We build lathes and rent them out by the hour, so repairs are at our own cost. We need an air-cooled spindle servo motor that drives the spindle through a belt. It turns slowly at full torque for threading and fast for finishing. It hangs by its flange in coolant mist and swarf, in air of up to 40 °C, with the shaft level or pointing down. The machine has no cooling water.

A stopped lathe earns nothing. Wearing parts of the cooling must be replaceable with the motor in place and its supply terminals left shut. The position sensor must come out without drawing the rotor. Price matters, but this is a middle-class product, not the cheapest.

The maker builds electric motors. Its lathes take 300 mm between centres, and its pressure die casters keep one aluminium alloy, A380.

| Item | Target or limit |
|---|---|
| Yearly volume | 5,000 |
| Continuous rating | 7 kW, 45 Nm at 1,500 rpm |
| Short-time torque | 100 Nm |
| Top speed | 9,000 rpm |
| Belt pull, middle of shaft end | 3,000 N |
| Bearing life at that pull and 1,500 rpm | 12,000 h |
| Flange | IEC FF215, spigot 180 j6 |
| Shaft end | 38 k6 x 80, plain, M12 centre hole |
| Below the shaft axis | 100 mm at most (shaft height 100) |
| Above the axis; overall width | 170 mm; 220 mm |
| Length behind the flange | 530 mm |
| Mass | 72 kg |
| Protection | IP55 |
| Supply | converter on a 400 V line, M32 entry; auxiliary 3 x 400 V, M20 entry |
| Data cable | RJ45 with 24 V; pull of 50 N |

## Design

**Full torque while hardly turning**

45 Nm at 1,500 rpm is 7.07 kW. Above that the power stays level and the speed rises sixfold. A permanent-magnet rotor would run cooler, but if it is wound for 360 V at 1,500 rpm and the converter trips at 9,000, it generates about 2,160 V. An induction rotor loses its field with the current, so I take that.

The rotor is 115.2 mm across and 188 mm long. 45 Nm over that surface is a shear of 11.5 kPa, and 100 Nm is 25.5 kPa. The stator has four poles, 36 slots and 90 turns a phase. It needs about 360 V at 54 Hz, which leaves a tenth of the 400 V line. Each turn is four 1.0 mm wires, 3.14 mm² in all, so 17.5 A is 5.6 A/mm².

The cage is cast straight into the 28 closed rotor slots. That means A380, which conducts poorly. 54 Hz is 1,620 rpm, so the slip is 120 rpm, and 45 Nm at 120 rpm heats the rotor with 565 W. Purer aluminium would about halve that, but the maker doesn't cast it. I size the cooling for the loss instead.

A fan on the main shaft gives almost no air during threading. The fan therefore gets its own motor on the auxiliary supply.

**Air in the corners, a shut chamber in the middle**

Shaft height 100 allows a body 196 mm square. A cast shell 6 mm thick would take 12 mm from the width of the core, so the edges of the sheets are the outer wall, closed with 0.3 mm of filler and paint. The slots end at a radius of 77 mm, which leaves the four corners for air.

Blowing air through the winding would cool best, but it carries the mist in and IP55 is lost. I keep the winding chamber shut. Air enters pockets behind the flange, runs through 4,300 mm² of ducts in the sheets' corners and the ducts of the rear shield, and leaves through the fan. At an estimated 0.035 m³/s it moves at 8 m/s. An estimated 1,300 W of loss warms it by 33 K.

Four M10 tie bolts in the corners would stand among those ducts. Eight M6 bolts beside them, at about 9 kN each, clamp the stack with 72 kN.

The core is 376 stamped sheets of 0.5 mm M400-50A with a 3 mm DC01 sheet at each end. At nearly two million stator sheets a year a progressive die is the obvious tool. After welding, both end faces and their 168 mm bores are ground true to the stator bore. Each shield centres there with 0.04 mm of play.

Iron shields would add some 10 kg and pass the mass limit. I use A356, cast in gravity dies with 1.5° of draft and 1.5 mm of stock on the end faces. The price is heavy bosses next to thinner walls, which the dies must feed and chill.

**Belt pull at the shaft end**

The bearing centres are 274.5 mm apart, and the pull acts 68.5 mm ahead of the front one. That bearing carries 3,000 x (1 + 68.5/274.5) = 3,750 N, and about 3,830 N with its share of the rotor. A 6308 is rated at about 41 kN, so (41/3.83)³ million turns is 13,600 h at 1,500 rpm. A roller bearing would last longer, but it doesn't locate the shaft and can skid with a slack belt. The rear bearing is a 6208, which floats under a wave washer so that the shaft can grow.

Both bearings sit in steel bushes, shrunk 0.09 mm into the aluminium. Over 80 K the larger seat, 97 mm, opens about 0.08 mm more than the steel, so only about 0.01 mm of grip is left at 100 °C, and the tolerances of both parts must be set to keep it. The bushes are bored to size after shrinking, because shrinking closes them.

The C45 shaft sees 171 Nm at its retaining-ring groove, 37.5 mm across: 33 MPa. Even three times that in the sharp corner is well below the roughly 250 MPa that C45 endures. The belt bends the shaft by about 0.015 mm inside the core, against an air gap of 0.4 mm. With a 17 kg rotor on its 50 mm shaft, the first bending frequency is near 470 Hz on stiff bearings, and 9,000 rpm is 150 Hz. A steel disc at each end of the core takes set screws for balancing.

At the front a labyrinth ring turns in the bearing cap. Its rim has a groove for a puller. With the shaft down, condensate collects at the front shield, so there is a drain screw there. It lies inside the mounting face and has to be removed before the motor is hung.

**What the fitter reaches**

The position sensor sits in a well in the rear shield, under its own cover, with the fan behind it. It is a bought optical encoder on a 1:10 cone, held by a spring-steel torque arm that gives way to run-out but not to rotation.

The fan, 164 mm across, hangs on a die-cast carrier that closes the barrel. Its lead plugs into a socket in the terminal box's floor, from below. Three guard screws, the plug and six rim screws free it to the rear, and the box stays shut. The barrel lies 7 mm below the shaft axis. On the axis, its top would run 2.6 mm into the dropped rear of the box that holds the socket.

That dropped rear has a cost. It blocks the square front of the fan housing, so the housing comes off only after the box. The encoder doesn't need that. With the fan out, the encoder's cover, 135 mm across its screw lugs, passes through the barrel, which is 166 mm inside at its narrowest, and the encoder follows. Its lead unplugs in the 20 mm between its body and the wall of the well. The rotor stays where it is.

Three phase leads rise through a 22 mm way to M5 studs. The encoder and temperature leads take a way of their own and plug into a board that slides out of a zinc housing ahead of the box. A 50 N pull at the data socket, 67.5 mm from the housing's neck, is 3.4 Nm. A peg 13.5 mm off the neck's axis takes 250 N of it on 31 mm², or 8 MPa; die-cast zinc shears at about 200.

The box, lid, encoder cover, fan housing and carrier are pressure die-cast in A380 with walls mostly 2.5 to 3 mm thick. Bearings, fan, encoder, terminals, screws and O-rings are bought.

Assembly runs from the drive end. The front shield gets its bush and bearing, the rotor goes in, and the retaining ring, cap and labyrinth ring follow. The wound stator is lowered over the rotor. Then come the rear shield with its tie bolts, the encoder and its cover, the fan housing, the fan and last the box. Two M8 eyebolts lift the motor.

**Against the brief**

The continuous rating is to be tested: I estimate a winding rise of 82 K, and class F allows 105 in air at 40 °C. So is the 100 Nm: the iron behind the slots narrows to 13 mm at the ducts, and with 0.85 T in the gap it already carries 0.85 x 58/2/13, about 1.9 T, so it saturates first there. The current for 100 Nm and the pull-out torque at 9,000 rpm must be worked out first. The strength for 9,000 rpm is there, with 54 m/s at the rotor's rim: some 23 MPa in the sheets and 8 in the cast end rings, against yields near 300 and 160. But that speed is about the usual limit of a shielded 6308, so the bearings are bought with high-speed grease, and running at 9,000 rpm is to be tested.

Belt pull is met: 33 MPa, tripled by the notch, against 250. Bearing life is met by calculation, 13,600 h against 12,000, but full pull at 9,000 rpm would leave only about 2,300 h, and the belt can't be slackened for each cut, so the buyer must be asked how long it runs fast.

The flange and shaft end are met as given: bolt circle 215, spigot 180, shaft 38.01 x 80 mm. The motor reaches 98 mm below the axis and 152 above, is 200 wide over the fan's rim and ends 473 behind the flange: all met, with 100, 170, 220 and 530 allowed. Mass is estimated at 65 kg against 72 and stays open until weighed. IP55 is to be tested. Both entries, the data socket and the 50 N pull are met.

The fan change is met with thirteen screws, four of them between fan and carrier. The sensor change is met by the sizes, through the empty barrel; reaching the lead's plug in the well is to be tested. With the shaft level the bearing sum holds, but the drain then sits 46 mm above the axis: a lower one must be added. With the shaft down the drain lets water out, but the fan's mouth then faces up and needs a hood, which the model lacks, so that position is to be tested together with IP55. Against swarf the ducts, down to 4.5 mm wide, need a screen at the inlets, not drawn yet. The volume suits the dies and press tools. Price is not costed.

Besides the missing drain, hood and screen there is one more miss: the maker is to turn the shaft itself, but it is 80 + 324 = 404 mm long and the maker's lathes take 300. Before release it must be changed to a shaft bought ready machined, which adds to the price, and it must be settled whether the maker can grind the core on so long a shaft. The model doesn't have this change yet: its shaft is still one that the maker turns itself.

design.py (build123d, millimetres) builds the pieces and their assembly, and ends with product, the parts list, where each made piece names the folder of its shop programs. Its other words: bodies: what moves as one, the first standing still; joins: how the copies of a body hold; joints: a tree, each at 0 in the pose drawn; flexible: thin and springy; cables: drawn only; order: each copy with the way it comes from, and how far; show: about six seconds of the product at work; stands: false if it is held, hung or bolted down; mounted: what a wall, door or bench holds; in_place: wound, tied or threaded where it sits; yearly: how many are made in a year; spec: the ratings, loads, sizes and flows of such a product; drives: what moves each axis; tools: tool points with their payload. Part 1 of 3:

FILE: design.py
"""Forced-air asynchronous spindle servo motor, shaft height 100: 7 kW, 45 Nm at 1,500 rpm, 9,000 rpm at most.

Round pieces are drawn with z along the shaft, x across and y up; on_axis() lays them into the product,
whose x runs from the flange face to the fan.
"""

import math
from collections import namedtuple

from build123d import *


# ---- Frame
SQUARE = 196
HALF = SQUARE / 2
CLIP = 17  # chamfer on the four long edges
BARREL_R = 88  # wall round the winding heads
CHAMBER_R = 82  # leaves 3 of air round the winding heads
REGISTER_R, REGISTER_L, REGISTER_PLAY = 84, 2.5, 0.04  # centres each shield in the stack
TIE = (54.5, 90)  # tie bolts, two at each corner
DOWELS = [(-43, -93.5), (-20, -91)]  # spring pins: one clocks each shield and earths the stack to it
DOWEL_D, DOWEL_L = 4, 8  # ISO 8752
STOCK = 1.5  # on the machined faces of the shields
DRAFT = 1.5  # gravity die castings
DIE_DRAFT = 1  # pressure die castings

# ---- Drive-end shield; flange IEC 60072 FF215, spigot 180 j6
FLANGE_T, FLANGE_OVER, FLANGE_FILLET = 16, 250, 22
FLANGE_PCD, FLANGE_HOLE, FLANGE_SINK = 215, 14, 15
BOLT_SEAT_Z, BOLT_SEAT_D, BOLT_SEAT_R = 15, 80, 94.5  # milled flat behind each hole for an M12 washer: level, cutter, nearest to the axis
FLANGE_BREAK = 0.5  # on the cut edges of the flange's face and of the bolts' seats
SPIGOT_R, SPIGOT_L = 90, 4
RECESS_MOUTH_R, RECESS_R, RECESS_Z = 85.5, 83, 4.5
DE_L = 68
FRAME_Z, FRAME_IN = 61.5, 89  # rim round the air inlets
WINDOW = 32.5  # half width of the middle pocket of each side
SLOT = (35.5, 49)  # narrow pocket between two ribs
RIB_OUT, HUMP_OUT, HUMP_Z = 53, 60, (36, 54)  # the outer ribs swell round the tie bolts' threads
DE_EYE, DE_EYE_BOSS, EYE_SINK = (42, 22), 29.5, 9
DE_HUB_R, DE_HUB_Z = 56, 45
DRAIN_R, DRAIN_ANGLE = 75, 38  # lets condensate out when the shaft points down

# ---- Bearings: bore, outside, width, outside of the inner ring, bore of the outer ring, ball
DE_BEARING, DE_BEARING_Z = (40, 90, 23, 56, 75, 15), 17  # ISO 15 size 6308
NDE_BEARING, NDE_BEARING_Z = (40, 80, 18, 53, 68, 12), 294  # ISO 15 size 6208
BUSH_GRIP = 0.09  # the bearings sit in steel bushes, which are still tight in the aluminium at 100 C
DE_BUSH_D, DE_BUSH_LIP_R, COLLAR_D, COLLAR_T = 97, 39, 99.4, 2.5
NDE_BUSH_D, NDE_BUSH_LIP_R, NDE_BUSH_LIP_T, FLOAT_PLAY = 88, 34, 2.5, 0.015
CREEP_RING, CREEP_GROOVE = (80, 2), (1.65, 2.5)  # O-ring that keeps the floating bearing from creeping; depth and width of its groove
WAVE_GAP = 3  # fitted height of the wave washer
CIRCLIP_T, GROOVE_W, GROOVE_D = 1.75, 1.85, 37.5  # DIN 471 for a 40 shaft
STOP_T, STOP_GROOVE_W, STOP_GROOVE_D = 2, 2.15, 47  # DIN 471 for a 50 shaft; the rotor is shrunk on up to it
CAP_D, CAP_Z, CAP_T, CAP_RECESS_D = 121, 2.5, 7.5, 67
CAP_SEAT_Z = CAP_Z + CAP_T + 0.2  # the cap stays clear of it and clamps the bearing's outer ring
CAP_PCD, CAP_SCREWS = 106, 8
CAP_SPOT_PCD, CAP_SPOT_D, CAP_SPOT_DEPTH = 88, 8, 0.4
RING_D, RING_HUB_D, RING_Z, RING_T = 60, 46, 3.5, 6
SEAL_GAP = 0.3
CLAW_Z, CLAW_W, CLAW_DEPTH = 2.5, 2, 1.5  # groove in the ring's rim for a puller's claws

# ---- Shaft; end IEC 60072 38 k6 x 80 with a centre hole DIN 332 DS M12
SHAFT_END_D, SHAFT_END_L = 38.01, 80
JOURNAL_D = 40.01  # k5
SEAT_D, BORE_D, DISC_BORE_D = 50.04, 50, 49.99  # core and discs are shrunk on
KEYWAY_W, KEYWAY_R, KEY_W, KEY_R = 6, 22.6, 5.8, 23  # two tongues in each rotor sheet carry the torque
NECK_D, SHAFT_TAIL = 49, 324
CONE_D, CONE_L, CONE_TAPER = 9.25, 11, 0.1  # encoder cone 1:10
TAIL_CENTRE_D = 11.5  # 60 degree centre at the cone's mouth

# ---- Stator: 36 slots, four poles, star; 15 turns of 4 x 1.0 mm wire a slot
STACK_L, SHEET_T = 194, 0.5
END_PACK = 3  # a register sheet at each end, its face and bore ground on the welded stack
SEAM_AT, SEAM_W, SEAM_DEPTH = 24, 5, 1  # two weld seams along each side, in grooves under the filler
BLOCK_SHEETS = 47  # each block of sheets lies a quarter turn on from the last, in the rotor half a turn, which cancels the strip's wedge
CORE_Z, CORE_L = DE_L + END_PACK, STACK_L - 2 * END_PACK
SHEETS = round(CORE_L / SHEET_T)
FILLER_T = 0.3  # filler and paint over the edges of the sheets
STATOR_R, AIR_GAP = 58, 0.4
SLOTS, SLOT_MOUTH, SLOT_START = 36, 2.8, 59
SLOT_CENTRE, SLOT_R = 73.2, 3.8  # round bottom of a slot
# Air ducts on each side of a corner's diagonal, 4,300 mm2 in all: they pass 0.035 m3/s at the fan's 110 Pa
AIR_SLOTS = ((3.75, 6, 93, 118), (11.25, 6, 92.5, 115.5), (18, 4.5, 90.5, 110))  # off the diagonal, width, centres of the ends along it
AIR_HOLES = ((25.8, 8, 90.5), (34.5, 7, 87))  # off the diagonal, diameter, along it
VENT_FROM, VENT_R, VENT_TO, VENT_CLIP, TIE_LAND = 33, 90, 93, 15, 7.3  # window over the ducts in each corner of a register sheet
LINER_T, LINER_PLAY = 0.3, 0.05  # the play allows for the stagger of the sheets, and the resin fills it
WEDGE_T, WEDGE_CENTRE, WEDGE_LAP = 0.6, 61, 3  # the wedge is a U that laps inside the liner
COIL_PITCHES = (7, 9, 11)  # three concentric coils a group
OUTER_GROUPS, INNER_GROUPS = (30, 150, 270), (210, 330, 90)  # phases U, W, V: the sequence U, V, W turns the shaft clockwise, seen from the drive end (IEC 60034-8)
INNER_TIER, OUTER_TIER = (60.2, 68.7), (69.1, 77.6)  # winding heads
HEAD_FIRST, HEAD_STEP = 15, 10
BARRIER_Z, BARRIER_L = 7, 36  # 2.8 proud of the heads at both edges

# ---- Rotor: 28 closed slots
ROTOR_R = STATOR_R - AIR_GAP
BARS, BAR_TOP, BAR_FOOT = 28, (53.9, 2.8), (41, 1.5)  # centre and radius of each end of a bar
VENTS, VENT_PCD, VENT_D = 8, 64, 6
END_RING_R, END_RING_T = (37.5, 57), 7
VANES, VANE_L = 14, 10
DISC_D, DISC_T = 73, 15
DISC_HUB_D, DISC_HUB_L = 56, 2  # stands the disc off the core, whose air holes stay open
WEIGHT_HOLES, WEIGHT_PCD, WEIGHT_L = 18, 63, 6  # M5 set screws as balancing weights; the threads go through and take them up to 12 long

# ---- Rear shield
NDE_Z, NDE_L = DE_L + STACK_L, 81
NDE_WALL, NDE_INSIDE, NDE_INSIDE_CLIP = (44, 51), 92, 13
NDE_HUB_R, NDE_HUB_Z, NDE_THROAT_R = 52, 30, 36
WELL_R, WELL_OUT_R, WELL_Z = 48, 55, 67  # encoder well
DUCT_FROM = 30
LUG_Z, LUG_OUT, NDE_EYE = (8.5, 33.5), 95, (-86, 21)
TIE_SINK, TIE_L = 8, 280
LEAD_Z, LEAD_D, SIGNAL_Z, SIGNAL_D = 32, 22, 71, 11  # cable ways to the box; the encoder's plug, 10.4 over its corners, passes the second
SENSOR_WAY, SENSOR_WAY_D = (1.5, 70.6), 7  # takes the temperature sensor's lead away from the phases, into the signal way
BOX_SCREWS = [(x, z) for x in (-24, 24) for z in (LEAD_Z, 71)]

# ---- Encoder
ENCODER_D, ENCODER_L, ENCODER_PCD, ENCODER_SCREW_Z = 56, 32, 42, 22
ENCODER_SCREW_ANGLE, ENCODER_PLUG_Z = 120, 5.5
ARM_T, ARM_RING, ARM_LEAF, ARM_PAD_D = 0.61, (26.5, 36), 2, 8
ARM_FOOT, ARM_HORN = (39.5, -17.5), (12, 22)  # screw in the shield, and the horn of the ring that its leaf springs from
SPACER_T = 1  # room on both sides of the arm, which follows the shaft's growth
COVER_PCD, COVER_R, COVER_L, COVER_T, COVER_WALL = 122, 35, 25, 4, 2.5
O_RING = (100, 2)

# ---- Fan unit
FAN_Z, FAN_DROP = NDE_Z + NDE_L, 7
ADAPTER_L, ADAPTER_FILLET, ADAPTER_SCREW = 22, 13, 85.5
WALL = 3  # die-cast walls
SHROUD_R, SHROUD_END_R, SHROUD_L = 87.5, 86, 117
RIBS, RIB_W, RIB_R, RIB_SCREW_R = 6, 11.5, 97.5, 91
RIM_R, RIM_L, RIM_IN_R, RIM_SOCKET = 91, 13, 84.5, 3
RIM_RELIEF = 0.4  # the barrel ends short of the socket's floor, so that the rim bears on the ribs, under its screws
RIM_LUG_W, RIM_LUG_R = 15, 100
TAB_ANGLES, TAB_L = (128, 151), 14
CUP_R, CUP_Z, STRUT_TOP = 38, -23, 8
FAN_D, FAN_HUB_D, FAN_PCD, BLADES = 164, 72, 58, 7  # the tips run 2 from the barrel
FAN_STATOR_L, FAN_ROTOR_L = 22, 41
FAN_CABLE_Z, FAN_PLUG_D, FAN_PLUG_L = 74, 15, 34  # M12 power plug, IEC 61076-2-111 coding S
GUARD_RINGS, GUARD_WIRE, GUARD_SCREW_R = range(40, 81, 8), 2, 68

# ---- Terminal box; x along the motor, z up
GASKET_T, GASKET_GAP = 2, 1.6  # squeezed 20%
FLOOR_T = 4  # where the box lies on the shield
BOX_X, BOX_Z = 354, SQUARE + GASKET_GAP
BOX_L, BOX_W, BOX_H, BOX_FLARE = 157, 115, 39, (33, 36)
BOX_STEP, BOX_DROP = (18, 29), 15
LID_L, LID_W, LID_FILLET = 164, 126, 3.5
LID_CROWN = (12.5, 13, 8.5)  # height at the front, middle and rear
LID_SCREW, LID_SEAT_Z = (75, 54), 5
LID_FIELD = (104, 5)  # sunk field on the front
LID_LIP, LID_WALL, LID_T = 1.8, 5.5, 2.5
POWER_ENTRY, POWER_BOSS_D, POWER_BOSS_Y = (48, 9), 46, 60.5  # M32 x 1.5, EN 60423
REAR_ENTRY_Y, REAR_BOSS_X = -31, 82  # a second M32 x 1.5
FAN_BOSS_D = 30  # M20 x 1.5 on the far side
STUD_X, STUD_Y, TERMINAL_SCREW_Y = 7, (-30, -13, 4), (-44, 18)
TERMINAL_Z, TERMINAL_H = 11.5, 11
BLOCK_AT, BLOCK_SCREWS = (54, 26, -2), (-4.5, 4.5)
EARTH_AT, FAN_EARTHS = (40, -24, 3), [(37, -2, 6), (36, 43, 3)]  # a post each for the earths of the motor's supply, the fan, and the fan's supply
SOCKET_THREAD, SOCKET_BOSS_D, SOCKET_Z = 16, 21, -7  # the fan's socket in the floor, M16 x 1.5
SOCKET_FLAT, SOCKET_PLAY = 7, 0.15  # a flat, so far from its axis, clocks it in its hole, so that the angled plug points across the barrel, clear of the blades
SOCKET_L, SOCKET_HEX, SOCKET_NUT_T = 12, 20, 3  # its thread's length, head and lock nut across flats, the nut's height

# ---- Signal module; its origin is where the housing meets the neck of its flange
MODULE_Y, MODULE_Z, PAD_X = 13.5, 16, -80  # on the box
MODULE_SQUARE, MODULE_SCREW, MODULE_PLATE_T, MODULE_NECK_L = 32, 12, 2.7, 4.2
MODULE_NECK_D = 24
MODULE_PILOT_D, MODULE_PILOT_L, MODULE_FOOT_R = 17.6, 7, 3
NIPPLE_D, NIPPLE_L, NIPPLE_BORE = 14, 20, 11  # hollow steel screw M14 x 1 that draws the housing onto the neck and earths it
NIPPLE_HEAD, NIPPLE_KEY = (17, 8), (12, 6)  # its head, diameter and height; its socket, across flats and depth
NECK_RING, NECK_GROOVE = (18, 1.5), 1.15  # O-ring in the neck's face
PEG, PEG_L, PEG_Y = (3.6, 9), 3, 13.5  # keeps the housing from turning
MODULE_L, MODULE_H, MODULE_NEAR, MODULE_FAR = 33, 25.5, -7, 52.5
POCKET_X, POCKET_H = (-30, -6), 21.5
BOARD_W, BOARD_TAIL_W, BOARD_Y, BOARD_Z, BOARD_T = 26, 21.5, (-3, 10, 52.3), -7.4, 1.6
ENCODER_SOCKET, SENSOR_SOCKET = (-1, 6.5), (4.5, 0.6)  # on the board
JACK_PEGS = (12.7, 5.46)  # of the RJ45 jack: apart, and behind the board's edge
FINGERS, FINGER = [(-8, 38), (8, 38)], (2.5, 6, 0.15, 4.2)  # springs under the board that take the screens to the housing: width, length, strip, free height
FINGER_LEG, FINGER_TAIL = 2, 1  # the leg at its root, and the tail that turns up behind its contact
BEZEL_T, BEZEL_SCREW = 3, (-3, 9.8)
HOOD, HOOD_L = (24, 20), 12  # round the RJ45 socket, IEC 60603-7
HOOD_SEAT, HOOD_SEAT_L, HOOD_WINDOW = (21, 17.2), 4, (17, 14)  # seat for the data plug's seal, and the way to the jack
CATCH_W, CATCH_H, CATCH_Z = 7, 1.2, (4, 9)  # lugs for the data plug's two latches: from the catching face to the foot of the ramp
DUST_CAP_WALL, DUST_CAP_L = 1.6, 11.5

# ---- Labels, left blank
FILM_T = 0.2
RATING_PLATE, RATING_AT = (71, 44), (301.5, 94)
WARNING_SIDE, WARNING_AT, TOP_WARNING_AT = 29, (197, 92), (151, 10)
FAN_LABEL_L, FAN_LABEL_ARC, FAN_LABEL_Z, FAN_LABEL_ANGLE = 47, 38, 87, 211
BADGE, BADGE_AT, LID_LABEL, LID_LABEL_AT = (14, 46), (-45, 0), (10, 51), (-19, -10)

PITCH = {2.5: 0.45, 3: 0.5, 4: 0.7, 5: 0.8, 6: 1, 8: 1.25, 12: 1.75}
TAP_DRILL = {2.5: 2.05, 3: 2.5, 4: 3.3, 5: 4.2, 6: 5, 8: 6.8, 12: 10.2}
UP, DOWN = (0, 0, 1), (0, 0, -1)
QUARTERS = (0, 90, 180, 270)


# ======== Drawing aids

def slope(degrees):
    return math.tan(math.radians(degrees))


def polar(r, degrees):
    return r * math.cos(math.radians(degrees)), r * math.sin(math.radians(degrees))


def circle_of(r, count, first=0):
    return [polar(r, first + 360 * k / count) for k in range(count)]


def turned(point, degrees):
    """The point, turned about z."""
    return tuple(round(v, 6) for v in Vector(point).rotate(Axis.Z, degrees))


def corners(x, y):
    return [(x, y), (-x, y), (-x, -y), (x, -y)]


def outline(points, plane=Plane.XZ, radius=0):
    """A polygon; on the default plane its points are (radius, z) of a turned section."""
    with BuildSketch(plane) as sketch:
        Polygon(*points, align=None)
        if radius:
            fillet(sketch.vertices(), radius)
    return sketch.sketch


def rounded(length, width, radius, plane=Plane.XY, centre=(0, 0)):
    with BuildSketch(plane) as sketch:
        with Locations(centre):
            RectangleRounded(length, width, radius)
    return sketch.sketch


def octagon(half, clip):
    return [turned(p, a)[:2] for a in QUARTERS for p in ((half, half - clip), (half - clip, half))]


def posts(places, radius, z_root, z_tip, draft=DRAFT, mode=Mode.ADD):
    """Round bosses or cored holes along z, of that radius at the tip and wider at the root."""
    length = abs(z_tip - z_root)
    radii = (radius + length * slope(draft), radius)
    with Locations(*[(x, y, (z_root + z_tip) / 2) for x, y in places]):
        Cone(*(radii if z_tip > z_root else radii[::-1]), length, mode=mode)


Bore = namedtuple("Bore", "at along d depth tap tap_depth pitch flat sink", defaults=(0, 0, 0, False, 0))


def tapped(at, along, size, depth, sink=0):
    """A thread of that depth, drilled three pitches further."""
    return Bore(at, along, TAP_DRILL[size], round(depth + 3 * PITCH[size], 1), size, depth, PITCH[size], sink=sink)


def drill(bores):
    for b in bores:
        point = 0 if b.flat else b.d / 2 / slope(59)
        mouth = [(b.tap / 2, 0), (b.tap / 2, b.tap_depth), (b.d / 2, b.tap_depth)] if b.tap else [(b.d / 2, 0)]
        if b.sink:
            mouth[:1] = [(b.sink / 2, 0), (mouth[0][0], b.sink / 2 - mouth[0][0])]
        plane = Plane(b.at, z_dir=b.along)
        section = outline([(0, 0), *mouth, (b.d / 2, b.depth), (0, b.depth + point)], Plane(b.at, plane.x_dir, -plane.y_dir))
        revolve(section, Axis(b.at, b.along), mode=Mode.SUBTRACT)


def is_corner(face, vertex):
    ways = [edge % end for edge in face.edges() for end in (0, 1) if (edge @ end - Vector(vertex)).length < 1e-4]
    return ways[0].cross(ways[1]).length > 0.05


def opposite(point):
    return [point, (-point[0], -point[1])]


def quartered(bore):
    return [bore._replace(at=turned(bore.at, a), along=turned(bore.along, a)) for a in QUARTERS]


TIES = corners(*TIE) + corners(*TIE[::-1])


# ======== Drive-end shield

DE_BUSH_Z = CAP_SEAT_Z + 0.1
DE_FRONT_BORE = [(RECESS_MOUTH_R, -SPIGOT_L), (RECESS_R, RECESS_Z), (CAP_D / 2 + 0.5, RECESS_Z), (CAP_D / 2 + 0.5, CAP_SEAT_Z),
                 (COLLAR_D / 2 + 0.2, CAP_SEAT_Z), (COLLAR_D / 2 + 0.2, DE_BUSH_Z + COLLAR_T), (DE_BUSH_D / 2, DE_BUSH_Z + COLLAR_T), (DE_BUSH_D / 2, DE_HUB_Z + 1)]
DE_FRONT_FACE = [(SPIGOT_R - 0.5, -SPIGOT_L), (SPIGOT_R, 0.5 - SPIGOT_L), (SPIGOT_R, 0), (130, 0)]
DE_FRONT_HOLES = [tapped((*p, CAP_SEAT_Z), UP, 4, 12) for p in circle_of(CAP_PCD / 2, CAP_SCREWS, 22.5)] \
    + [Bore((*p, 0), UP, FLANGE_HOLE, FLANGE_T + 2, sink=FLANGE_SINK) for p in circle_of(FLANGE_PCD / 2, 4, 45)] \
    + [tapped((*polar(DRAIN_R, DRAIN_ANGLE), RECESS_Z), UP, 5, 13)]
DE_REAR_HOLES = [tapped((*p, DE_L), DOWN, 6, 15) for p in TIES]
DE_DOWEL = Bore((*DOWELS[0], DE_L), DOWN, DOWEL_D, DOWEL_L)
DE_EYE_HOLES = quartered(tapped((DE_EYE[0], HALF, DE_EYE[1]), (0, -1, 0), 8, 15, EYE_SINK))
BOLT_SEATS, BOLT_SEAT_W = circle_of(BOLT_SEAT_R + BOLT_SEAT_D / 2, 4, 45), 6


def register(face, way):
    """Turned section of a shield's spigot and of the face that lies on the stack."""
    r, tip = REGISTER_R - REGISTER_PLAY / 2, face + way * REGISTER_L
    return [(r - 0.5, tip), (r, tip - way * 0.5), (r, face), (130, face)]


def de_pockets():
    """The pockets of the top side and of one corner, which one slide of the die forms."""
    side = Plane((0, HALF, 0), (1, 0, 0), (0, -1, 0))
    swell = [(RIB_OUT, HUMP_Z[0]), (RIB_OUT + 5.2, HUMP_Z[0] + 9), (HUMP_OUT, HUMP_Z[1])]

    def pocket(x0, x1, z0, z1):
        extrude(rounded(x1 - x0, z1 - z0, 2, side, ((x0 + x1) / 2, (z0 + z1) / 2)), 30, taper=DRAFT)

    with BuildPart() as part:
        with BuildSketch(side) as corner:
            with BuildLine():
                Polyline(swell[2], (HUMP_OUT, FRAME_Z), (110, FRAME_Z), (110, FLANGE_T), (RIB_OUT, FLANGE_T), swell[0])
                ThreePointArc(*swell)
            make_face()
            fillet(corner.vertices().group_by(Axis.X)[0].sort_by(Axis.Y)[0], 3)
        extrude(amount=HALF - RIB_OUT, taper=DRAFT)
        with BuildSketch(Plane.YZ):
            with BuildLine():
                Polyline(swell[2], (HUMP_OUT, DE_L), (40, DE_L), (40, HUMP_Z[0]), swell[0])
                ThreePointArc(*swell)
            make_face()
        extrude(amount=120, mode=Mode.SUBTRACT)
        pocket(-WINDOW, WINDOW, FLANGE_T, DE_L + 8)
        revolve(de_barrel(), Axis.Z, mode=Mode.SUBTRACT)
        floors = [f for f in part.faces() if abs(math.hypot(f.center().X, f.center().Y) - BARREL_R) < 0.8 and f.geom_type != GeomType.PLANE and f.area > 20]
        rims = [e for f in floors for e in f.edges()]
        fillet([e for e in rims if rims.count(e) == 1], 1.5)
        pocket(*SLOT, DE_EYE_BOSS, FRAME_Z)
        pocket(-SLOT[1], -SLOT[0], FLANGE_T, FRAME_Z)
        revolve(de_barrel(), Axis.Z, mode=Mode.SUBTRACT)
    return part.part


def de_barrel():
    return outline([(0, 0), (BARREL_R, 0), (BARREL_R, FRAME_Z - 2), (BARREL_R - 0.6, DE_L + 10), (0, DE_L + 10)])


def de_inlets():
    """The two air inlets of one corner, on either side of its diagonal rib."""
    half = [(SLOT[0] + 1, 50), (47, 50), (84.5, 87.5), (83, FRAME_IN), (SLOT[0] + 1, FRAME_IN)]
    with BuildPart() as part:
        for points in (half, [p[::-1] for p in half]):
            extrude(outline(points, Plane.XY.offset(DE_L + STOCK)), DE_L + STOCK - FRAME_Z + 2, DOWN, taper=DRAFT)
        posts([TIE, TIE[::-1]], 6, FRAME_Z - 3, DE_L + STOCK, mode=Mode.SUBTRACT)
        revolve(de_barrel(), Axis.Z, mode=Mode.SUBTRACT)
    return part.part


def flange_outline(plane=Plane.XY):
    with BuildSketch(plane) as sketch:
        Rectangle(SQUARE, SQUARE)
        Circle(FLANGE_OVER / 2, mode=Mode.INTERSECT)
        fillet(sketch.vertices(), FLANGE_FILLET)
    return sketch.sketch


def de_shield_casting():
    """As it leaves the die, with stock on both ends and in the bore."""
    rear = DE_L + REGISTER_L + STOCK
    seat_r = DE_BUSH_D / 2 - STOCK
    with BuildPart() as part:
        extrude(flange_outline(Plane.XY.offset(-STOCK)), HUMP_Z[0] + STOCK)
        extrude(outline(octagon(HALF, CLIP), Plane.XY.offset(HUMP_Z[0])), DE_L + STOCK - HUMP_Z[0])
        posts([(0, 0)], SPIGOT_R + STOCK, -STOCK, -SPIGOT_L - STOCK, 3)
        posts([(0, 0)], REGISTER_R + STOCK, DE_L + STOCK, rear, 3)
        pockets, inlets = de_pockets(), de_inlets()
        with PolarLocations(0, 4):
            add(pockets, mode=Mode.SUBTRACT)
            add(inlets, mode=Mode.SUBTRACT)
        revolve(outline([(0, -SPIGOT_L - STOCK), (RECESS_MOUTH_R - 1, -SPIGOT_L - STOCK), (RECESS_R - 1, RECESS_Z - STOCK),
                         (CAP_D / 2 - 1, RECESS_Z - STOCK), (CAP_D / 2 - 1.3, CAP_SEAT_Z - STOCK), (seat_r + 0.5, CAP_SEAT_Z - STOCK),
                         (seat_r - 0.5, DE_HUB_Z), (0, DE_HUB_Z)]), Axis.Z, mode=Mode.SUBTRACT)
        revolve(outline([(0, DE_HUB_Z), (DE_HUB_R - 2, DE_HUB_Z), (DE_HUB_R, DE_HUB_Z - 2), (DE_HUB_R + 2.2, FLANGE_T + 3), (DE_HUB_R + 5.2, FLANGE_T),
                         (CHAMBER_R - 4.5, FLANGE_T), (CHAMBER_R - 1.5, FLANGE_T + 3), (CHAMBER_R, rear), (0, rear)]), Axis.Z, mode=Mode.SUBTRACT)
    return part.part


def make_de_shield():
    casting = de_shield_casting()
    with BuildPart() as part:
        add(casting)
        revolve(outline([(0, -10), (130, -10), *DE_FRONT_FACE[::-1], *DE_FRONT_BORE, (0, DE_HUB_Z + 1)]), Axis.Z, mode=Mode.SUBTRACT)
        revolve(outline([(70, DE_L + REGISTER_L), *register(DE_L, 1), (130, DE_L + 10), (70, DE_L + 10)]), Axis.Z, mode=Mode.SUBTRACT)
        with BuildSketch(Plane.XY.offset(BOLT_SEAT_Z)):
            with Locations(*BOLT_SEATS):
                Circle(BOLT_SEAT_D / 2)
        extrude(amount=BOLT_SEAT_W, mode=Mode.SUBTRACT)
        rim = flange_outline().wire()
        for z in (0, BOLT_SEAT_Z):
            level = part.edges().filter_by(Plane.XY).filter_by_position(Axis.Z, z - 0.01, z + 0.01)
            chamfer([e for e in level if rim.distance_to(e @ 0.5 - Vector(0, 0, z)) < 0.01], FLANGE_BREAK)
        drill(DE_FRONT_HOLES + DE_REAR_HOLES + DE_EYE_HOLES + [DE_DOWEL])
    return part.part


def bush_lead(r, end):
    """The end of a bush that enters its shield first."""
    return [(r - 0.5, end), (r, end - 1.5)]


DE_BUSH_L, DE_BUSH_FLOOR = DE_HUB_Z - DE_BUSH_Z, DE_BEARING_Z + DE_BEARING[2] - DE_BUSH_Z
DE_BUSH_INSIDE = [(DE_BEARING[1] / 2 + 0.5, 0), (DE_BEARING[1] / 2, 0.5), (DE_BEARING[1] / 2, DE_BUSH_FLOOR), (DE_BUSH_LIP_R, DE_BUSH_FLOOR), (DE_BUSH_LIP_R, DE_BUSH_L)]
DE_BUSH_OUTSIDE = [*bush_lead((DE_BUSH_D + BUSH_GRIP) / 2, DE_BUSH_L), ((DE_BUSH_D + BUSH_GRIP) / 2, COLLAR_T), (COLLAR_D / 2, COLLAR_T), (COLLAR_D / 2, 0)]


def make_de_bush():
    """The cap clamps the bearing against its lip, and so its collar against the shield."""
    with BuildPart() as part:
        revolve(outline(DE_BUSH_INSIDE + DE_BUSH_OUTSIDE), Axis.Z)
    return part.part


CAP_L = DE_BEARING_Z - CAP_Z
CAP_OUTSIDE = [(DE_BEARING[1] / 2 - 0.53, CAP_L), (DE_BEARING[1] / 2 - 0.03, CAP_L - 0.5), (DE_BEARING[1] / 2 - 0.03, CAP_T),
               (CAP_D / 2, CAP_T), (CAP_D / 2, 0.5), (CAP_D / 2 - 0.5, 0)]
CAP_INSIDE = [(CAP_RECESS_D / 2 + 0.5, 0), (CAP_RECESS_D / 2, 0.5), (CAP_RECESS_D / 2, CAP_T), (RING_HUB_D / 2 + SEAL_GAP, CAP_T),
              (RING_HUB_D / 2 + SEAL_GAP, CAP_L - 3), (DE_BEARING[4] / 2 + 1, CAP_L - 3), (DE_BEARING[4] / 2 + 1, CAP_L)]
CAP_HOLES, CAP_SINK_D = circle_of(CAP_PCD / 2, CAP_SCREWS, 22.5), 9
CAP_SPOTS = circle_of(CAP_SPOT_PCD / 2, CAP_SCREWS)


def make_bearing_cap():
    with BuildPart() as part:
        revolve(outline(CAP_INSIDE + CAP_OUTSIDE), Axis.Z)
        with Locations(Plane(origin=(0, 0, 0), x_dir=(1, 0, 0), z_dir=DOWN)):
            with Locations(*CAP_HOLES):
                CounterSinkHole(2.25, CAP_SINK_D / 2, counter_sink_angle=90)
        drill(Bore((*p, 0), UP, CAP_SPOT_D, CAP_SPOT_DEPTH, flat=True) for p in CAP_SPOTS)
    return part.part


RING_L = DE_BEARING_Z - CIRCLIP_T - RING_Z
RING_BORE_R = JOURNAL_D / 2 - 0.025
RING_OUTSIDE = [(RING_HUB_D / 2 - 0.5, RING_L), (RING_HUB_D / 2, RING_L - 0.5), (RING_HUB_D / 2, RING_T), (RING_D / 2, RING_T),
                (RING_D / 2, 1.5), (RING_D / 2 - 1.5, 0)]
RING_INSIDE = [(RING_BORE_R, 0), (RING_BORE_R, RING_L - 0.5), (RING_BORE_R + 0.5, RING_L)]


def make_labyrinth_ring():
    with BuildPart() as part:
        revolve(outline(RING_INSIDE + RING_OUTSIDE), Axis.Z)
        revolve(outline([(RING_D / 2 - CLAW_DEPTH, CLAW_Z), (RING_D, CLAW_Z), (RING_D, CLAW_Z + CLAW_W), (RING_D / 2 - CLAW_DEPTH, CLAW_Z + CLAW_W)]), Axis.Z, mode=Mode.SUBTRACT)
    return part.part


# ======== Stator

SLOT_LEAN = 180 / SLOTS  # the teeth have parallel flanks
SLOT_ANGLES = [SLOT_LEAN + 360 * k / SLOTS for k in range(SLOTS)]
SHEET_HALF, SHEET_CLIP = HALF - FILLER_T, CLIP - FILLER_T * (2 - math.sqrt(2))
SEAM = [(0, -SEAM_W / 2), (SEAM_DEPTH, SEAM_DEPTH - SEAM_W / 2), (SEAM_DEPTH, SEAM_W / 2 - SEAM_DEPTH), (0, SEAM_W / 2)]
SHEET_SIDE = [*[(SHEET_HALF - deep, way * SEAM_AT + y) for way in (-1, 1) for deep, y in SEAM], *octagon(SHEET_HALF, SHEET_CLIP)[:2]]
SHEET_OUTLINE = [turned(p, a)[:2] for a in QUARTERS for p in SHEET_SIDE]
TIE_HOLE = 6.6


def slot_flank(r, inset=0):
    """Half the width of a stator slot at that distance from the axis."""
    return (SLOT_R - inset) / math.cos(math.radians(SLOT_LEAN)) - (SLOT_CENTRE - r) * slope(SLOT_LEAN)


def slot_shape(start, inset=0):
    r = SLOT_R - inset
    x, y = polar(r, 90 + SLOT_LEAN)
    with BuildSketch() as sketch:
        with BuildLine():
            Polyline((SLOT_CENTRE + x, y), (start, slot_flank(start, inset)), (start, -slot_flank(start, inset)), (SLOT_CENTRE + x, -y))
            ThreePointArc((SLOT_CENTRE + x, -y), (SLOT_CENTRE + r, 0), (SLOT_CENTRE + x, y))
        make_face()
    return sketch.sketch


def air_ducts():
    with BuildSketch() as corner:
        for off, width, start, end in AIR_SLOTS:
            with Locations(((start + end) / 2, off), ((start + end) / 2, -off)):
                SlotCenterToCenter(end - start, width)
        for off, d, along in AIR_HOLES:
            with Locations((along, off), (along, -off)):
                Circle(d / 2)
    with BuildSketch() as sketch:
        with PolarLocations(0, 4, 45):
            add(corner.sketch)
    return sketch.sketch


def vent_windows():
    """They let the air round the shields' ribs and rims into every duct."""
    half = [(FRAME_IN, VENT_FROM), (FRAME_IN, TIE[0]), (VENT_TO, TIE[0]), (VENT_TO, VENT_TO - VENT_CLIP)]
    with BuildSketch() as corner:
        Polygon((VENT_FROM, VENT_FROM), *half, *[p[::-1] for p in half[::-1]], align=None)
        Circle(VENT_R, mode=Mode.SUBTRACT)
        with Locations(TIE, TIE[::-1]):
            Circle(TIE_LAND, mode=Mode.SUBTRACT)
        fillet(corner.vertices(), 2)
    with BuildSketch() as sketch:
        with PolarLocations(0, 4):
            add(corner.sketch)
    return sketch.sketch


def sheet_blank(bore_r, air):
    with BuildSketch() as sketch:
        Polygon(*SHEET_OUTLINE, align=None)
        Circle(bore_r, mode=Mode.SUBTRACT)
        add(air, mode=Mode.SUBTRACT)
        with Locations(*TIES):
            Circle(TIE_HOLE / 2, mode=Mode.SUBTRACT)
    return sketch.sketch


def make_stator_sheet():
    blank, slot = sheet_blank(STATOR_R, air_ducts()), slot_shape(SLOT_START)
    with BuildPart() as part:
        with BuildSketch():
            add(blank)
            with PolarLocations(0, SLOTS, SLOT_LEAN):
                add(slot, mode=Mode.SUBTRACT)
            with PolarLocations(SLOT_START, SLOTS, SLOT_LEAN):
                Rectangle(4, SLOT_MOUTH, mode=Mode.SUBTRACT)
        extrude(amount=SHEET_T)
    return part.part


REGISTER_HOLES = [Bore((x, y, END_PACK), DOWN, DOWEL_D, END_PACK + 1) for x, y in ((-DOWELS[0][0], DOWELS[0][1]), DOWELS[1])]


def make_register_sheet():
    """z = 0 lies on the core; the one at the drive end is turned over."""
    with BuildPart() as part:
        extrude(sheet_blank(REGISTER_R, vent_windows()), END_PACK)
        drill(REGISTER_HOLES)
    return part.part


def make_filler_coat():
    """Epoxy filler and paint, which close the edges of the sheets to one smooth wall."""
    with BuildPart() as part:
        with BuildSketch():
            Polygon(*octagon(HALF, CLIP), align=None)
            Polygon(*SHEET_OUTLINE, align=None, mode=Mode.SUBTRACT)
        extrude(amount=STACK_L)
    return part.part


LINER_START, LINING = SLOT_START + LINER_PLAY, LINER_PLAY + LINER_T


def make_slot_liner():
    outer, inner = slot_shape(LINER_START, LINER_PLAY), slot_shape(STATOR_R, LINING)
    with BuildPart() as part:
        with BuildSketch():
            add(outer)
            add(inner, mode=Mode.SUBTRACT)
        extrude(amount=STACK_L)
    return part.part


WEDGE_R = slot_flank(WEDGE_CENTRE, LINING) * math.cos(math.radians(SLOT_LEAN))


def wedge_shape(inset, leg):
    """The round nose of a slot, with legs of that length along the liner."""
    r = WEDGE_R - inset
    x, y = polar(r, 90 + SLOT_LEAN)
    dx, dy = polar(leg, SLOT_LEAN)
    with BuildSketch() as sketch:
        with BuildLine():
            Polyline((x, y), (x + dx, y + dy), (x + dx, -y - dy), (x, -y))
            ThreePointArc((x, -y), (-r, 0), (x, y))
        make_face()
    return sketch.sketch.moved(Location((WEDGE_CENTRE, 0)))


def wedge_section():
    outer, inner = wedge_shape(0, WEDGE_LAP), wedge_shape(WEDGE_T, WEDGE_LAP + 1)
    with BuildSketch() as sketch:
        add(outer)
        add(inner, mode=Mode.SUBTRACT)
    return sketch.sketch


def make_slot_wedge():
    """It closes the slot's insulation: the way from the wire to the iron is 4.8 long."""
    with BuildPart() as part:
        extrude(wedge_section(), STACK_L, UP)
    return part.part


def coil_side():
    body, nose = slot_shape(WEDGE_CENTRE + WEDGE_LAP, LINING), wedge_shape(WEDGE_T, WEDGE_LAP + 1)
    with BuildSketch() as sketch:
        add(body)
        add(nose)
    return sketch.sketch


def coil_group(tier):
    """Three concentric coils, laced together at their heads; z = 0 is the middle of the core."""
    side = coil_side()
    clear, bent = STACK_L / 2 + 0.5, CORE_L / 2 + BARRIER_Z - 0.5
    half = [(tier[0], bent + 40), (tier[0], bent), (STATOR_R, clear)], [(OUTER_TIER[1], clear), (tier[1], bent), (tier[1], bent + 40)]
    with BuildPart() as part:
        heads = [(pitch * SLOT_LEAN, CORE_L / 2 + HEAD_FIRST + k * HEAD_STEP) for k, pitch in enumerate(COIL_PITCHES)]
        for angle, z in heads:
            for way in (1, -1):
                extrude(side.rotate(Axis.Z, way * angle), z, both=True)
        inside = [(r + 0.2, z) for r, z in half[0]]
        outside = [(r - 0.2, z) for r, z in half[1]]
        revolve(outline(inside + [(r, -z) for r, z in inside[::-1]] + [(r, -z) for r, z in outside[::-1]] + outside), Axis.Z, mode=Mode.INTERSECT)
        for angle, z in heads:
            for way in (1, -1):
                head = rounded(tier[1] - tier[0], HEAD_STEP + 0.4, 2.5, Plane.XZ, (sum(tier) / 2, way * z))
                revolve(head.rotate(Axis.Z, -angle - 3), Axis.Z, 2 * angle + 6)
    return part.part


def make_outer_coil_group():
    return coil_group(OUTER_TIER)


def make_inner_coil_group():
    return coil_group(INNER_TIER)


BARRIER_ARC = 119


def make_phase_barrier():
    with BuildPart() as part:
        revolve(outline([(INNER_TIER[1], 0), (OUTER_TIER[0], 0), (OUTER_TIER[0], BARRIER_L), (INNER_TIER[1], BARRIER_L)]), Axis.Z, BARRIER_ARC)
    return part.part


SENSOR_Z, SENSOR_L = CORE_Z + CORE_L + BARRIER_Z + 3, 10


def make_temperature_sensor():
    with BuildPart() as part:
        extrude(rounded(3, 3, 0.8), SENSOR_L)
    return part.part


# ======== Rotor

SEAT_Z = (CORE_Z - DISC_T, CORE_Z + CORE_L + DISC_T)
GROOVE_Z = DE_BEARING_Z - CIRCLIP_T
DE_SHOULDER = DE_BEARING_Z + DE_BEARING[2]
SHAFT_FRONT = [(SHAFT_END_D / 2 - 1, -SHAFT_END_L), (SHAFT_END_D / 2, 1 - SHAFT_END_L), (SHAFT_END_D / 2, 0), (JOURNAL_D / 2 - 0.3, 0),
               (JOURNAL_D / 2, 0.3), (JOURNAL_D / 2, DE_SHOULDER), (SEAT_D / 2, DE_SHOULDER)]
SHAFT_REAR = [(SEAT_D / 2, SEAT_Z[1]), (NECK_D / 2, SEAT_Z[1] + (SEAT_D - NECK_D) / 2), (NECK_D / 2, NDE_BEARING_Z), (JOURNAL_D / 2, NDE_BEARING_Z),
              (JOURNAL_D / 2, SHAFT_TAIL - 1), (JOURNAL_D / 2 - 1, SHAFT_TAIL)]
CONE_SEAT = [(CONE_D / 2, SHAFT_TAIL), ((CONE_D - CONE_TAPER * (CONE_L + 1)) / 2, SHAFT_TAIL - CONE_L - 1)]
CENTRE_D = 18.1
CENTRES = [(CENTRE_D, -SHAFT_END_L, 1), (TAIL_CENTRE_D, SHAFT_TAIL, -1)]  # diameter, face, way in
KEYWAY_Z = (CORE_Z - 1, NDE_BEARING_Z + KEYWAY_W)  # centres of its ends; it runs out through the rear shoulder
SHAFT_HOLES = [tapped((0, 0, -SHAFT_END_L), UP, 12, 28), tapped((0, 0, SHAFT_TAIL), DOWN, 5, 26)]
RELIEFS = [(-2, 2, SHAFT_END_D - 0.6), (DE_SHOULDER - 2, 2, JOURNAL_D - 0.6), (NDE_BEARING_Z, 2, JOURNAL_D - 0.6)]
SHAFT_GROOVES = [(GROOVE_Z, GROOVE_W, GROOVE_D), (SEAT_Z[0] - STOP_T, STOP_GROOVE_W, STOP_GROOVE_D), *RELIEFS]  # start, width, diameter


def make_shaft():
    with BuildPart() as part:
        revolve(outline([(0, -SHAFT_END_L), *SHAFT_FRONT, *SHAFT_REAR, *CONE_SEAT, (0, CONE_SEAT[1][1])]), Axis.Z)
        for z, width, d in SHAFT_GROOVES:
            revolve(outline([(d / 2, z), (SEAT_D, z), (SEAT_D, z + width), (d / 2, z + width)]), Axis.Z, mode=Mode.SUBTRACT)
        for way in (1, -1):
            with BuildSketch(Plane((0, way * KEYWAY_R, sum(KEYWAY_Z) / 2), UP, (0, way, 0))):
                SlotCenterToCenter(KEYWAY_Z[1] - KEYWAY_Z[0], KEYWAY_W)
            extrude(amount=SEAT_D / 2, mode=Mode.SUBTRACT)
        drill(SHAFT_HOLES)
        for d, z, way in CENTRES:
            revolve(outline([(0, z), (d / 2, z), (0, z + way * d / 2 / slope(30))]), Axis.Z, mode=Mode.SUBTRACT)
    return part.part


BAR_LEAN = math.degrees(math.asin((BAR_TOP[1] - BAR_FOOT[1]) / (BAR_TOP[0] - BAR_FOOT[0])))


def bar_shape():
    (x0, y0), (x1, y1) = ((centre + polar(r, 90 + BAR_LEAN)[0], polar(r, 90 + BAR_LEAN)[1]) for centre, r in (BAR_FOOT, BAR_TOP))
    with BuildSketch() as sketch:
        with BuildLine():
            Line((x0, -y0), (x1, -y1))
            ThreePointArc((x1, -y1), (sum(BAR_TOP), 0), (x1, y1))
            Line((x1, y1), (x0, y0))
            ThreePointArc((x0, y0), (BAR_FOOT[0] - BAR_FOOT[1], 0), (x0, -y0))
        make_face()
    return sketch.sketch


def rotor_bore():
    with BuildSketch() as sketch:
        Circle(BORE_D / 2)
        with PolarLocations(KEY_R + 2, 2, 90):
            RectangleRounded(4, KEY_W, 0.4, mode=Mode.SUBTRACT)
    return sketch.sketch


def rotor_section():
    bar, bore = bar_shape(), rotor_bore()
    with BuildSketch() as sketch:
        Circle(ROTOR_R)
        add(bore, mode=Mode.SUBTRACT)
        with PolarLocations(VENT_PCD / 2, VENTS):
            Circle(VENT_D / 2, mode=Mode.SUBTRACT)
        with PolarLocations(0, BARS):
            add(bar, mode=Mode.SUBTRACT)
    return sketch.sketch


def make_rotor_sheet():
    with BuildPart() as part:
        extrude(rotor_section(), SHEET_T)
    return part.part


def make_cage():
    """Bars, end rings and stirring vanes, cast into the stacked sheets; z = 0 is the middle of the core."""
    bar, (r0, r1), face = bar_shape(), END_RING_R, CORE_L / 2
    with BuildPart() as part:
        with BuildSketch():
            with PolarLocations(0, BARS):
                add(bar)
        extrude(amount=face)
        revolve(outline([(r0, face), (r1, face), (r1 - 0.4, face + END_RING_T), (r0 + 0.4, face + END_RING_T)]), Axis.Z)
        with BuildSketch(Plane.XY.offset(face + END_RING_T)):
            with PolarLocations((r0 + r1) / 2, VANES, 180 / BARS):
                RectangleRounded(15, 3.5, 1.2)
        extrude(amount=VANE_L, taper=3)
        mirror(about=Plane.XY)
    return part.part


WEIGHT_PLACES = circle_of(WEIGHT_PCD / 2, WEIGHT_HOLES)
BALANCE_HOLES = [tapped((*p, DISC_T), DOWN, 5, DISC_T) for p in WEIGHT_PLACES]


def make_balancing_disc():
    """Set screws are moved and added in its threads until the finished rotor runs within G 2.5; as drawn, two cancel each other."""
    with BuildPart() as part:
        with BuildSketch(Plane.XY.offset(DISC_HUB_L)):
            Circle(DISC_D / 2)
        extrude(amount=DISC_T - DISC_HUB_L)
        chamfer(part.edges().filter_by(GeomType.CIRCLE), 0.5)
        with BuildSketch():
            Circle(DISC_HUB_D / 2)
        extrude(amount=DISC_HUB_L)
        Hole(DISC_BORE_D / 2)
        chamfer(part.edges().filter_by(GeomType.CIRCLE).group_by(SortBy.RADIUS)[0], 0.5)
        drill(BALANCE_HOLES)
    return part.part


# ======== Rear shield

NDE_SEAT_Z = NDE_BEARING_Z + NDE_BEARING[2] + WAVE_GAP + NDE_BUSH_LIP_T - NDE_Z
NDE_FRONT_BORE = [(NDE_BUSH_D / 2 + 1, NDE_HUB_Z), (NDE_BUSH_D / 2, NDE_HUB_Z + 1), (NDE_BUSH_D / 2, NDE_SEAT_Z), (NDE_THROAT_R - 2, NDE_SEAT_Z)]
NDE_WELL = [(WELL_R + 0.5, NDE_L), (WELL_R, NDE_L - 0.5), (WELL_R, WELL_Z), (NDE_THROAT_R - 2, WELL_Z)]
COVER_SCREWS, ARM_SCREWS = circle_of(COVER_PCD / 2, 4, 45), opposite(ARM_FOOT)
ADAPTER_SCREWS = corners(ADAPTER_SCREW, ADAPTER_SCREW)
NDE_FRONT_HOLES = [Bore((*p, 0), UP, TIE_HOLE, NDE_L / 2 + 1) for p in TIES] + [Bore((*SENSOR_WAY, NDE_WALL[0]), UP, SENSOR_WAY_D, SIGNAL_Z - NDE_WALL[0])]
NDE_DOWEL = Bore((*DOWELS[1], 0), UP, DOWEL_D, DOWEL_L - 1)

NDE_REAR_HOLES = [Bore((*p, NDE_L), DOWN, TIE_HOLE, NDE_L / 2 + 1) for p in TIES] + [Bore((*p, NDE_L), DOWN, 11, TIE_SINK, flat=True) for p in TIES] \
    + [tapped((*p, NDE_L), DOWN, 5, 13) for p in ADAPTER_SCREWS] + [tapped((*p, NDE_L), DOWN, 4, 10) for p in COVER_SCREWS] \
    + [tapped((*p, WELL_Z), DOWN, 3, 7.5) for p in ARM_SCREWS]
NDE_SIDE_HOLES = quartered(tapped((NDE_EYE[0], HALF, NDE_EYE[1]), (0, -1, 0), 8, 17, EYE_SINK)) \
    + [tapped((x, HALF, z), (0, -1, 0), 5, 10) for x, z in BOX_SCREWS] \
    + [Bore((0, HALF, LEAD_Z), (0, -1, 0), LEAD_D, 20), Bore((0, HALF, SIGNAL_Z), (0, -1, 0), SIGNAL_D, HALF - WELL_R + 2)]


def nde_duct():
    """The air duct of one corner."""
    length = NDE_WALL[1] + STOCK
    far = NDE_INSIDE - NDE_INSIDE_CLIP
    with BuildPart() as part:
        extrude(outline([(DUCT_FROM, DUCT_FROM), (NDE_INSIDE, DUCT_FROM), (NDE_INSIDE, far), (far, NDE_INSIDE), (DUCT_FROM, NDE_INSIDE)],
                        Plane.XY.offset(-STOCK), 3), length, taper=DRAFT)
        posts([(0, 0)], BARREL_R - 1, NDE_WALL[1], -STOCK, mode=Mode.SUBTRACT)
        posts([TIE, TIE[::-1]], 6, NDE_WALL[1], -STOCK, mode=Mode.SUBTRACT)
    return part.part


def nde_plenum():
    """The room behind the end wall, where the four ducts meet."""
    top, floor = NDE_L + STOCK, NDE_WALL[1]
    with BuildPart() as part:
        extrude(outline(octagon(NDE_INSIDE, NDE_INSIDE_CLIP), Plane.XY.offset(top)), top - floor, DOWN, taper=DRAFT)
        posts([(0, 0)], WELL_OUT_R, floor, top, mode=Mode.SUBTRACT)
        posts(TIES, 8, floor, top, mode=Mode.SUBTRACT)
        posts(ADAPTER_SCREWS, 6, floor, top, mode=Mode.SUBTRACT)
        with BuildSketch(Plane.XY.offset(floor)):
            with PolarLocations(COVER_PCD / 2 - 5, len(COVER_SCREWS), 45):
                SlotCenterToCenter(10, 15.5)
        extrude(amount=top - floor, taper=DRAFT, mode=Mode.SUBTRACT)
        for width, length, y in ((2 * DUCT_FROM, 20, 92), (SIGNAL_D + 8, 50, 70)):  # pad for the box, and the web round the encoder's cable
            extrude(rounded(width, length, 4, Plane.XY.offset(floor), (0, y)), top - floor, taper=DRAFT, mode=Mode.SUBTRACT)
    return part.part


def nde_shield_casting():
    """As it leaves the die, with stock on both ends and in the bores."""
    front, top = -REGISTER_L - STOCK, NDE_L + STOCK
    seat_r = NDE_BUSH_D / 2 - STOCK
    with BuildPart() as part:
        extrude(outline(octagon(HALF, CLIP), Plane.XY.offset(-STOCK)), NDE_L + 2 * STOCK)
        posts([(0, 0)], REGISTER_R + 1, -STOCK, front, 3)
        lug = rounded(22, LUG_Z[1] - LUG_Z[0] + 1, 2, Plane((0, HALF - 20, 0), (-1, 0, 0), (0, 1, 0)), (LUG_OUT - 10.5, sum(LUG_Z) / 2))
        with BuildPart(mode=Mode.PRIVATE) as boss:
            extrude(lug, 20, taper=DRAFT)
            fillet([e for e in boss.edges().group_by(Axis.Y)[-1]], 1)
        with PolarLocations(0, 4):
            add(boss.part)
        duct = nde_duct()
        with PolarLocations(0, 4):
            add(duct, mode=Mode.SUBTRACT)
        add(nde_plenum(), mode=Mode.SUBTRACT)
        revolve(outline([(0, front), (CHAMBER_R, front), (CHAMBER_R - 1.2, NDE_WALL[0] - 3), (CHAMBER_R - 4.2, NDE_WALL[0]), (NDE_HUB_R + 3.2, NDE_WALL[0]),
                         (NDE_HUB_R + 0.2, NDE_WALL[0] - 3), (NDE_HUB_R, NDE_HUB_Z), (seat_r + 0.3, NDE_HUB_Z), (seat_r - 0.3, NDE_SEAT_Z - STOCK),
                         (NDE_THROAT_R + 0.3, NDE_SEAT_Z - STOCK), (NDE_THROAT_R, WELL_Z + STOCK), (WELL_R - 1.6, WELL_Z + STOCK), (WELL_R - 1.2, top),
                         (0, top)]), Axis.Z, mode=Mode.SUBTRACT)
    return part.part


def make_nde_shield():
    casting = nde_shield_casting()
    with BuildPart() as part:
        add(casting)
        revolve(outline([(70, -REGISTER_L), *register(0, -1), (130, -10), (70, -10)]), Axis.Z, mode=Mode.SUBTRACT)
        revolve(outline([(NDE_THROAT_R - 2, NDE_HUB_Z), *NDE_FRONT_BORE]), Axis.Z, mode=Mode.SUBTRACT)
        revolve(outline([(NDE_THROAT_R - 2, NDE_L + 5), (130, NDE_L + 5), (130, NDE_L), *NDE_WELL]), Axis.Z, mode=Mode.SUBTRACT)
        drill(NDE_FRONT_HOLES + NDE_REAR_HOLES + NDE_SIDE_HOLES + [NDE_DOWEL])
    return part.part


NDE_BUSH_L, NDE_BUSH_R = NDE_SEAT_Z - NDE_HUB_Z, (NDE_BEARING[1] + FLOAT_PLAY) / 2
NDE_BUSH_INSIDE = [(NDE_BUSH_R + 0.6, 0), (NDE_BUSH_R, 1.5), (NDE_BUSH_R, NDE_BUSH_L - NDE_BUSH_LIP_T), (NDE_BUSH_LIP_R, NDE_BUSH_L - NDE_BUSH_LIP_T), (NDE_BUSH_LIP_R, NDE_BUSH_L)]
NDE_BUSH_OUTSIDE = [*bush_lead((NDE_BUSH_D + BUSH_GRIP) / 2, NDE_BUSH_L), ((NDE_BUSH_D + BUSH_GRIP) / 2, 0)]
CREEP_Z = NDE_BEARING_Z + NDE_BEARING[2] / 2 - NDE_Z - NDE_HUB_Z


def make_nde_bush():
    """The floating bearing slides in it, and the wave washer bears on its lip."""
    r, half = NDE_BUSH_R + CREEP_GROOVE[0], CREEP_GROOVE[1] / 2
    with BuildPart() as part:
        revolve(outline(NDE_BUSH_INSIDE + NDE_BUSH_OUTSIDE), Axis.Z)
        revolve(outline([(0, CREEP_Z - half), (r, CREEP_Z - half), (r, CREEP_Z + half), (0, CREEP_Z + half)]), Axis.Z, mode=Mode.SUBTRACT)
    return part.part


# ======== Encoder

ARM_Z = NDE_Z + WELL_Z + SPACER_T
ENCODER_Z = ARM_Z + ARM_T + SPACER_T
ENCODER_SCREWS = circle_of(ENCODER_PCD / 2, 2, ENCODER_SCREW_ANGLE)


def make_torque_arm():
    """A ring between two crossed pairs of leaves: one pair holds the encoder, the other stands on the shield.

    It gives 90 to 110 N/mm across the shaft, so 0.05 of run-out and play cost the encoder's bearings 5 N,
    and it is soft along the shaft; about the shaft it is stiff, 1,400 Nm a radian.
    """
    (x, y), (foot_x, foot_y), (r_in, r_out) = ENCODER_SCREWS[0], ARM_FOOT, ARM_RING
    start = (Align.MIN, Align.CENTER)
    with BuildPart() as part:
        with BuildSketch() as sketch:
            Circle(r_out)
            with PolarLocations(0, 2), Locations((r_in / 2, sum(ARM_HORN) / 2)):
                Rectangle(foot_x + ARM_LEAF / 2 - r_in / 2, ARM_HORN[1] - ARM_HORN[0], align=start)
            Circle(r_in, mode=Mode.SUBTRACT)
            with PolarLocations(0, 2):
                with Locations((x, y)):
                    Rectangle(r_in - x, ARM_LEAF, align=start)
                    Circle(ARM_PAD_D / 2)
                with Locations(ARM_FOOT):
                    Rectangle(ARM_HORN[0] - foot_y, ARM_LEAF, 90, align=start)
                    Circle(ARM_PAD_D / 2)
            fillet([v for v in sketch.vertices() if is_corner(sketch.face(), v)], 0.6)
            with Locations(*ARM_SCREWS, *ENCODER_SCREWS):
                Circle(1.7, mode=Mode.SUBTRACT)
        extrude(amount=ARM_T)
    return part.part


def make_encoder_body():
    with BuildPart() as part:
        r = ENCODER_D / 2
        revolve(outline([(6.1, 0), (r - 0.5, 0), (r, 0.5), (r, ENCODER_L - 2), (r - 2, ENCODER_L), (6.1, ENCODER_L)]), Axis.Z)
        drill(Bore((*p, 0), UP, 3, 7, flat=True) for p in ENCODER_SCREWS)
        extrude(rounded(11, 3.6, 0.5, Plane.XZ.offset(-r), (0, ENCODER_PLUG_Z)), 6, mode=Mode.SUBTRACT)  # keyed socket for its lead
    return part.part


def make_encoder_shaft():
    mouth = SHAFT_TAIL - ENCODER_Z
    with BuildPart() as part:
        revolve(outline([(2.65, mouth - CONE_L), ((CONE_D - CONE_TAPER * CONE_L) / 2, mouth - CONE_L), (CONE_D / 2, mouth), (CONE_D / 2, mouth + 2), (6, mouth + 2),
                         (6, ENCODER_L - 2), (4.6, ENCODER_L - 2), (4.6, ENCODER_SCREW_Z), (2.65, ENCODER_SCREW_Z)]), Axis.Z)
    return part.part


O_RING_R = sum(O_RING) / 2
COVER_ROOM = [(WELL_R - 2.4, -3), (WELL_R - 2.6, 1), (COVER_R - COVER_WALL + 1.5, 1), (COVER_R - COVER_WALL, 2.5),
              (COVER_R - COVER_WALL - 0.8, COVER_L - COVER_WALL - 1), (COVER_R - COVER_WALL - 1.8, COVER_L - COVER_WALL), (0, COVER_L - COVER_WALL)]


def make_encoder_cover():
    with BuildPart() as part:
        revolve(outline([*COVER_ROOM, (0, COVER_L), (COVER_R - 3.3, COVER_L), (COVER_R - 0.8, COVER_L - 2.5), (COVER_R, COVER_T + 1.5), (COVER_R + 1.5, COVER_T),
                         (WELL_OUT_R + 0.9, COVER_T), (WELL_OUT_R + 1, 0), (O_RING_R + 1.45, 0), (O_RING_R + 1.3, 1.5), (O_RING_R - 1.3, 1.5), (O_RING_R - 1.45, 0),
                         (WELL_R - 0.1, 0), (WELL_R - 0.3, -3)]), Axis.Z)
        posts(COVER_SCREWS, 6.5, 0, COVER_T, 3)
        posts(COVER_SCREWS, 2.25, 0, COVER_T, 3, Mode.SUBTRACT)
    return part.part


# ======== Fan unit

RIB_SCREWS = circle_of(RIB_SCREW_R, RIBS)
FAN_HOUSING_HOLES = [tapped((x, y - FAN_DROP, SHROUD_L), DOWN, 4, 9) for x, y in RIB_SCREWS]
FAN_CABLE_HOLE = Bore((0, SHROUD_R - FAN_DROP, FAN_CABLE_Z), (0, -1, 0), FAN_PLUG_D + 2, 6)
ADAPTER_SEAT_Z = 5


def shroud_r(z):
    return SHROUD_R + (SHROUD_END_R - SHROUD_R) * (z - ADAPTER_L) / (SHROUD_L - ADAPTER_L)


def shroud_body(inset, z0, z1, rib_end):
    """The barrel with its six ribs, or, with an inset, the room inside them."""
    with BuildPart() as part:
        revolve(outline([(0, z0), (shroud_r(z0) - inset, z0), (shroud_r(z1) - inset, z1), (0, z1)]), Axis.Z)
        with BuildSketch(Plane.XY.offset(z0)):
            with PolarLocations(RIB_R - inset - 10, RIBS):
                RectangleRounded(20, RIB_W + 1.2 - 2 * inset, 2)
        extrude(amount=rib_end - z0, taper=0.75)
        if not inset:
            roots = [e for e in part.edges() if e.length > 0.9 * (rib_end - z0) and all(abs(math.hypot(v.X, v.Y) - shroud_r(v.Z)) < 0.01 for v in e.vertices())]
            fillet([e for e in roots if e.bounding_box().size.Z > 1], 1.5)
    return part.part.moved(Location((0, -FAN_DROP)))


def fan_housing_room():
    back = ADAPTER_L - WALL
    with BuildPart() as part:
        extrude(outline(octagon(HALF - WALL, 15), Plane.XY, 3), back, taper=2)
        posts(ADAPTER_SCREWS, 7.8, back, 0, 2, Mode.SUBTRACT)
        add(shroud_body(WALL, back, SHROUD_L + RIM_SOCKET, SHROUD_L - 14))
    return part.part


def fan_housing_casting():
    with BuildPart() as part:
        extrude(rounded(SQUARE, SQUARE, ADAPTER_FILLET), ADAPTER_L, taper=DIE_DRAFT)
        fillet(part.edges().group_by(Axis.Z)[-1], 1.5)
        add(shroud_body(0, ADAPTER_L - 2, SHROUD_L + RIM_SOCKET - RIM_RELIEF, SHROUD_L))
        add(fan_housing_room(), mode=Mode.SUBTRACT)
        for angle in QUARTERS:  # tongues that find the mouth of the rear shield
            for y0, y1, z0, z1 in ((NDE_INSIDE - 4, HALF - 1.5, ADAPTER_L - 2, 0), (NDE_INSIDE - 3.2, NDE_INSIDE - 0.2, 0, -3)):
                width = 4 if z0 else 2.6
                extrude(rounded(width, y1 - y0, 1, Plane.XY.offset(z0), (37, (y0 + y1) / 2)).rotate(Axis.Z, angle), z0 - z1, DOWN, taper=1.5)
        posts(ADAPTER_SCREWS, 5, ADAPTER_L, ADAPTER_SEAT_Z, 2, Mode.SUBTRACT)
        posts(ADAPTER_SCREWS, 2.75, ADAPTER_SEAT_Z, 0, 3, Mode.SUBTRACT)
        posts([b.at[:2] for b in FAN_HOUSING_HOLES], 1.3, SHROUD_L, SHROUD_L - 11, 1.5, Mode.SUBTRACT)
    return part.part


def make_fan_housing():
    casting = fan_housing_casting()
    with BuildPart() as part:
        add(casting)
        drill(FAN_HOUSING_HOLES + [FAN_CABLE_HOLE])
    return part.part


FAN_SCREWS, GUARD_SCREWS = circle_of(FAN_PCD / 2, 4, 45), circle_of(GUARD_SCREW_R, 3)
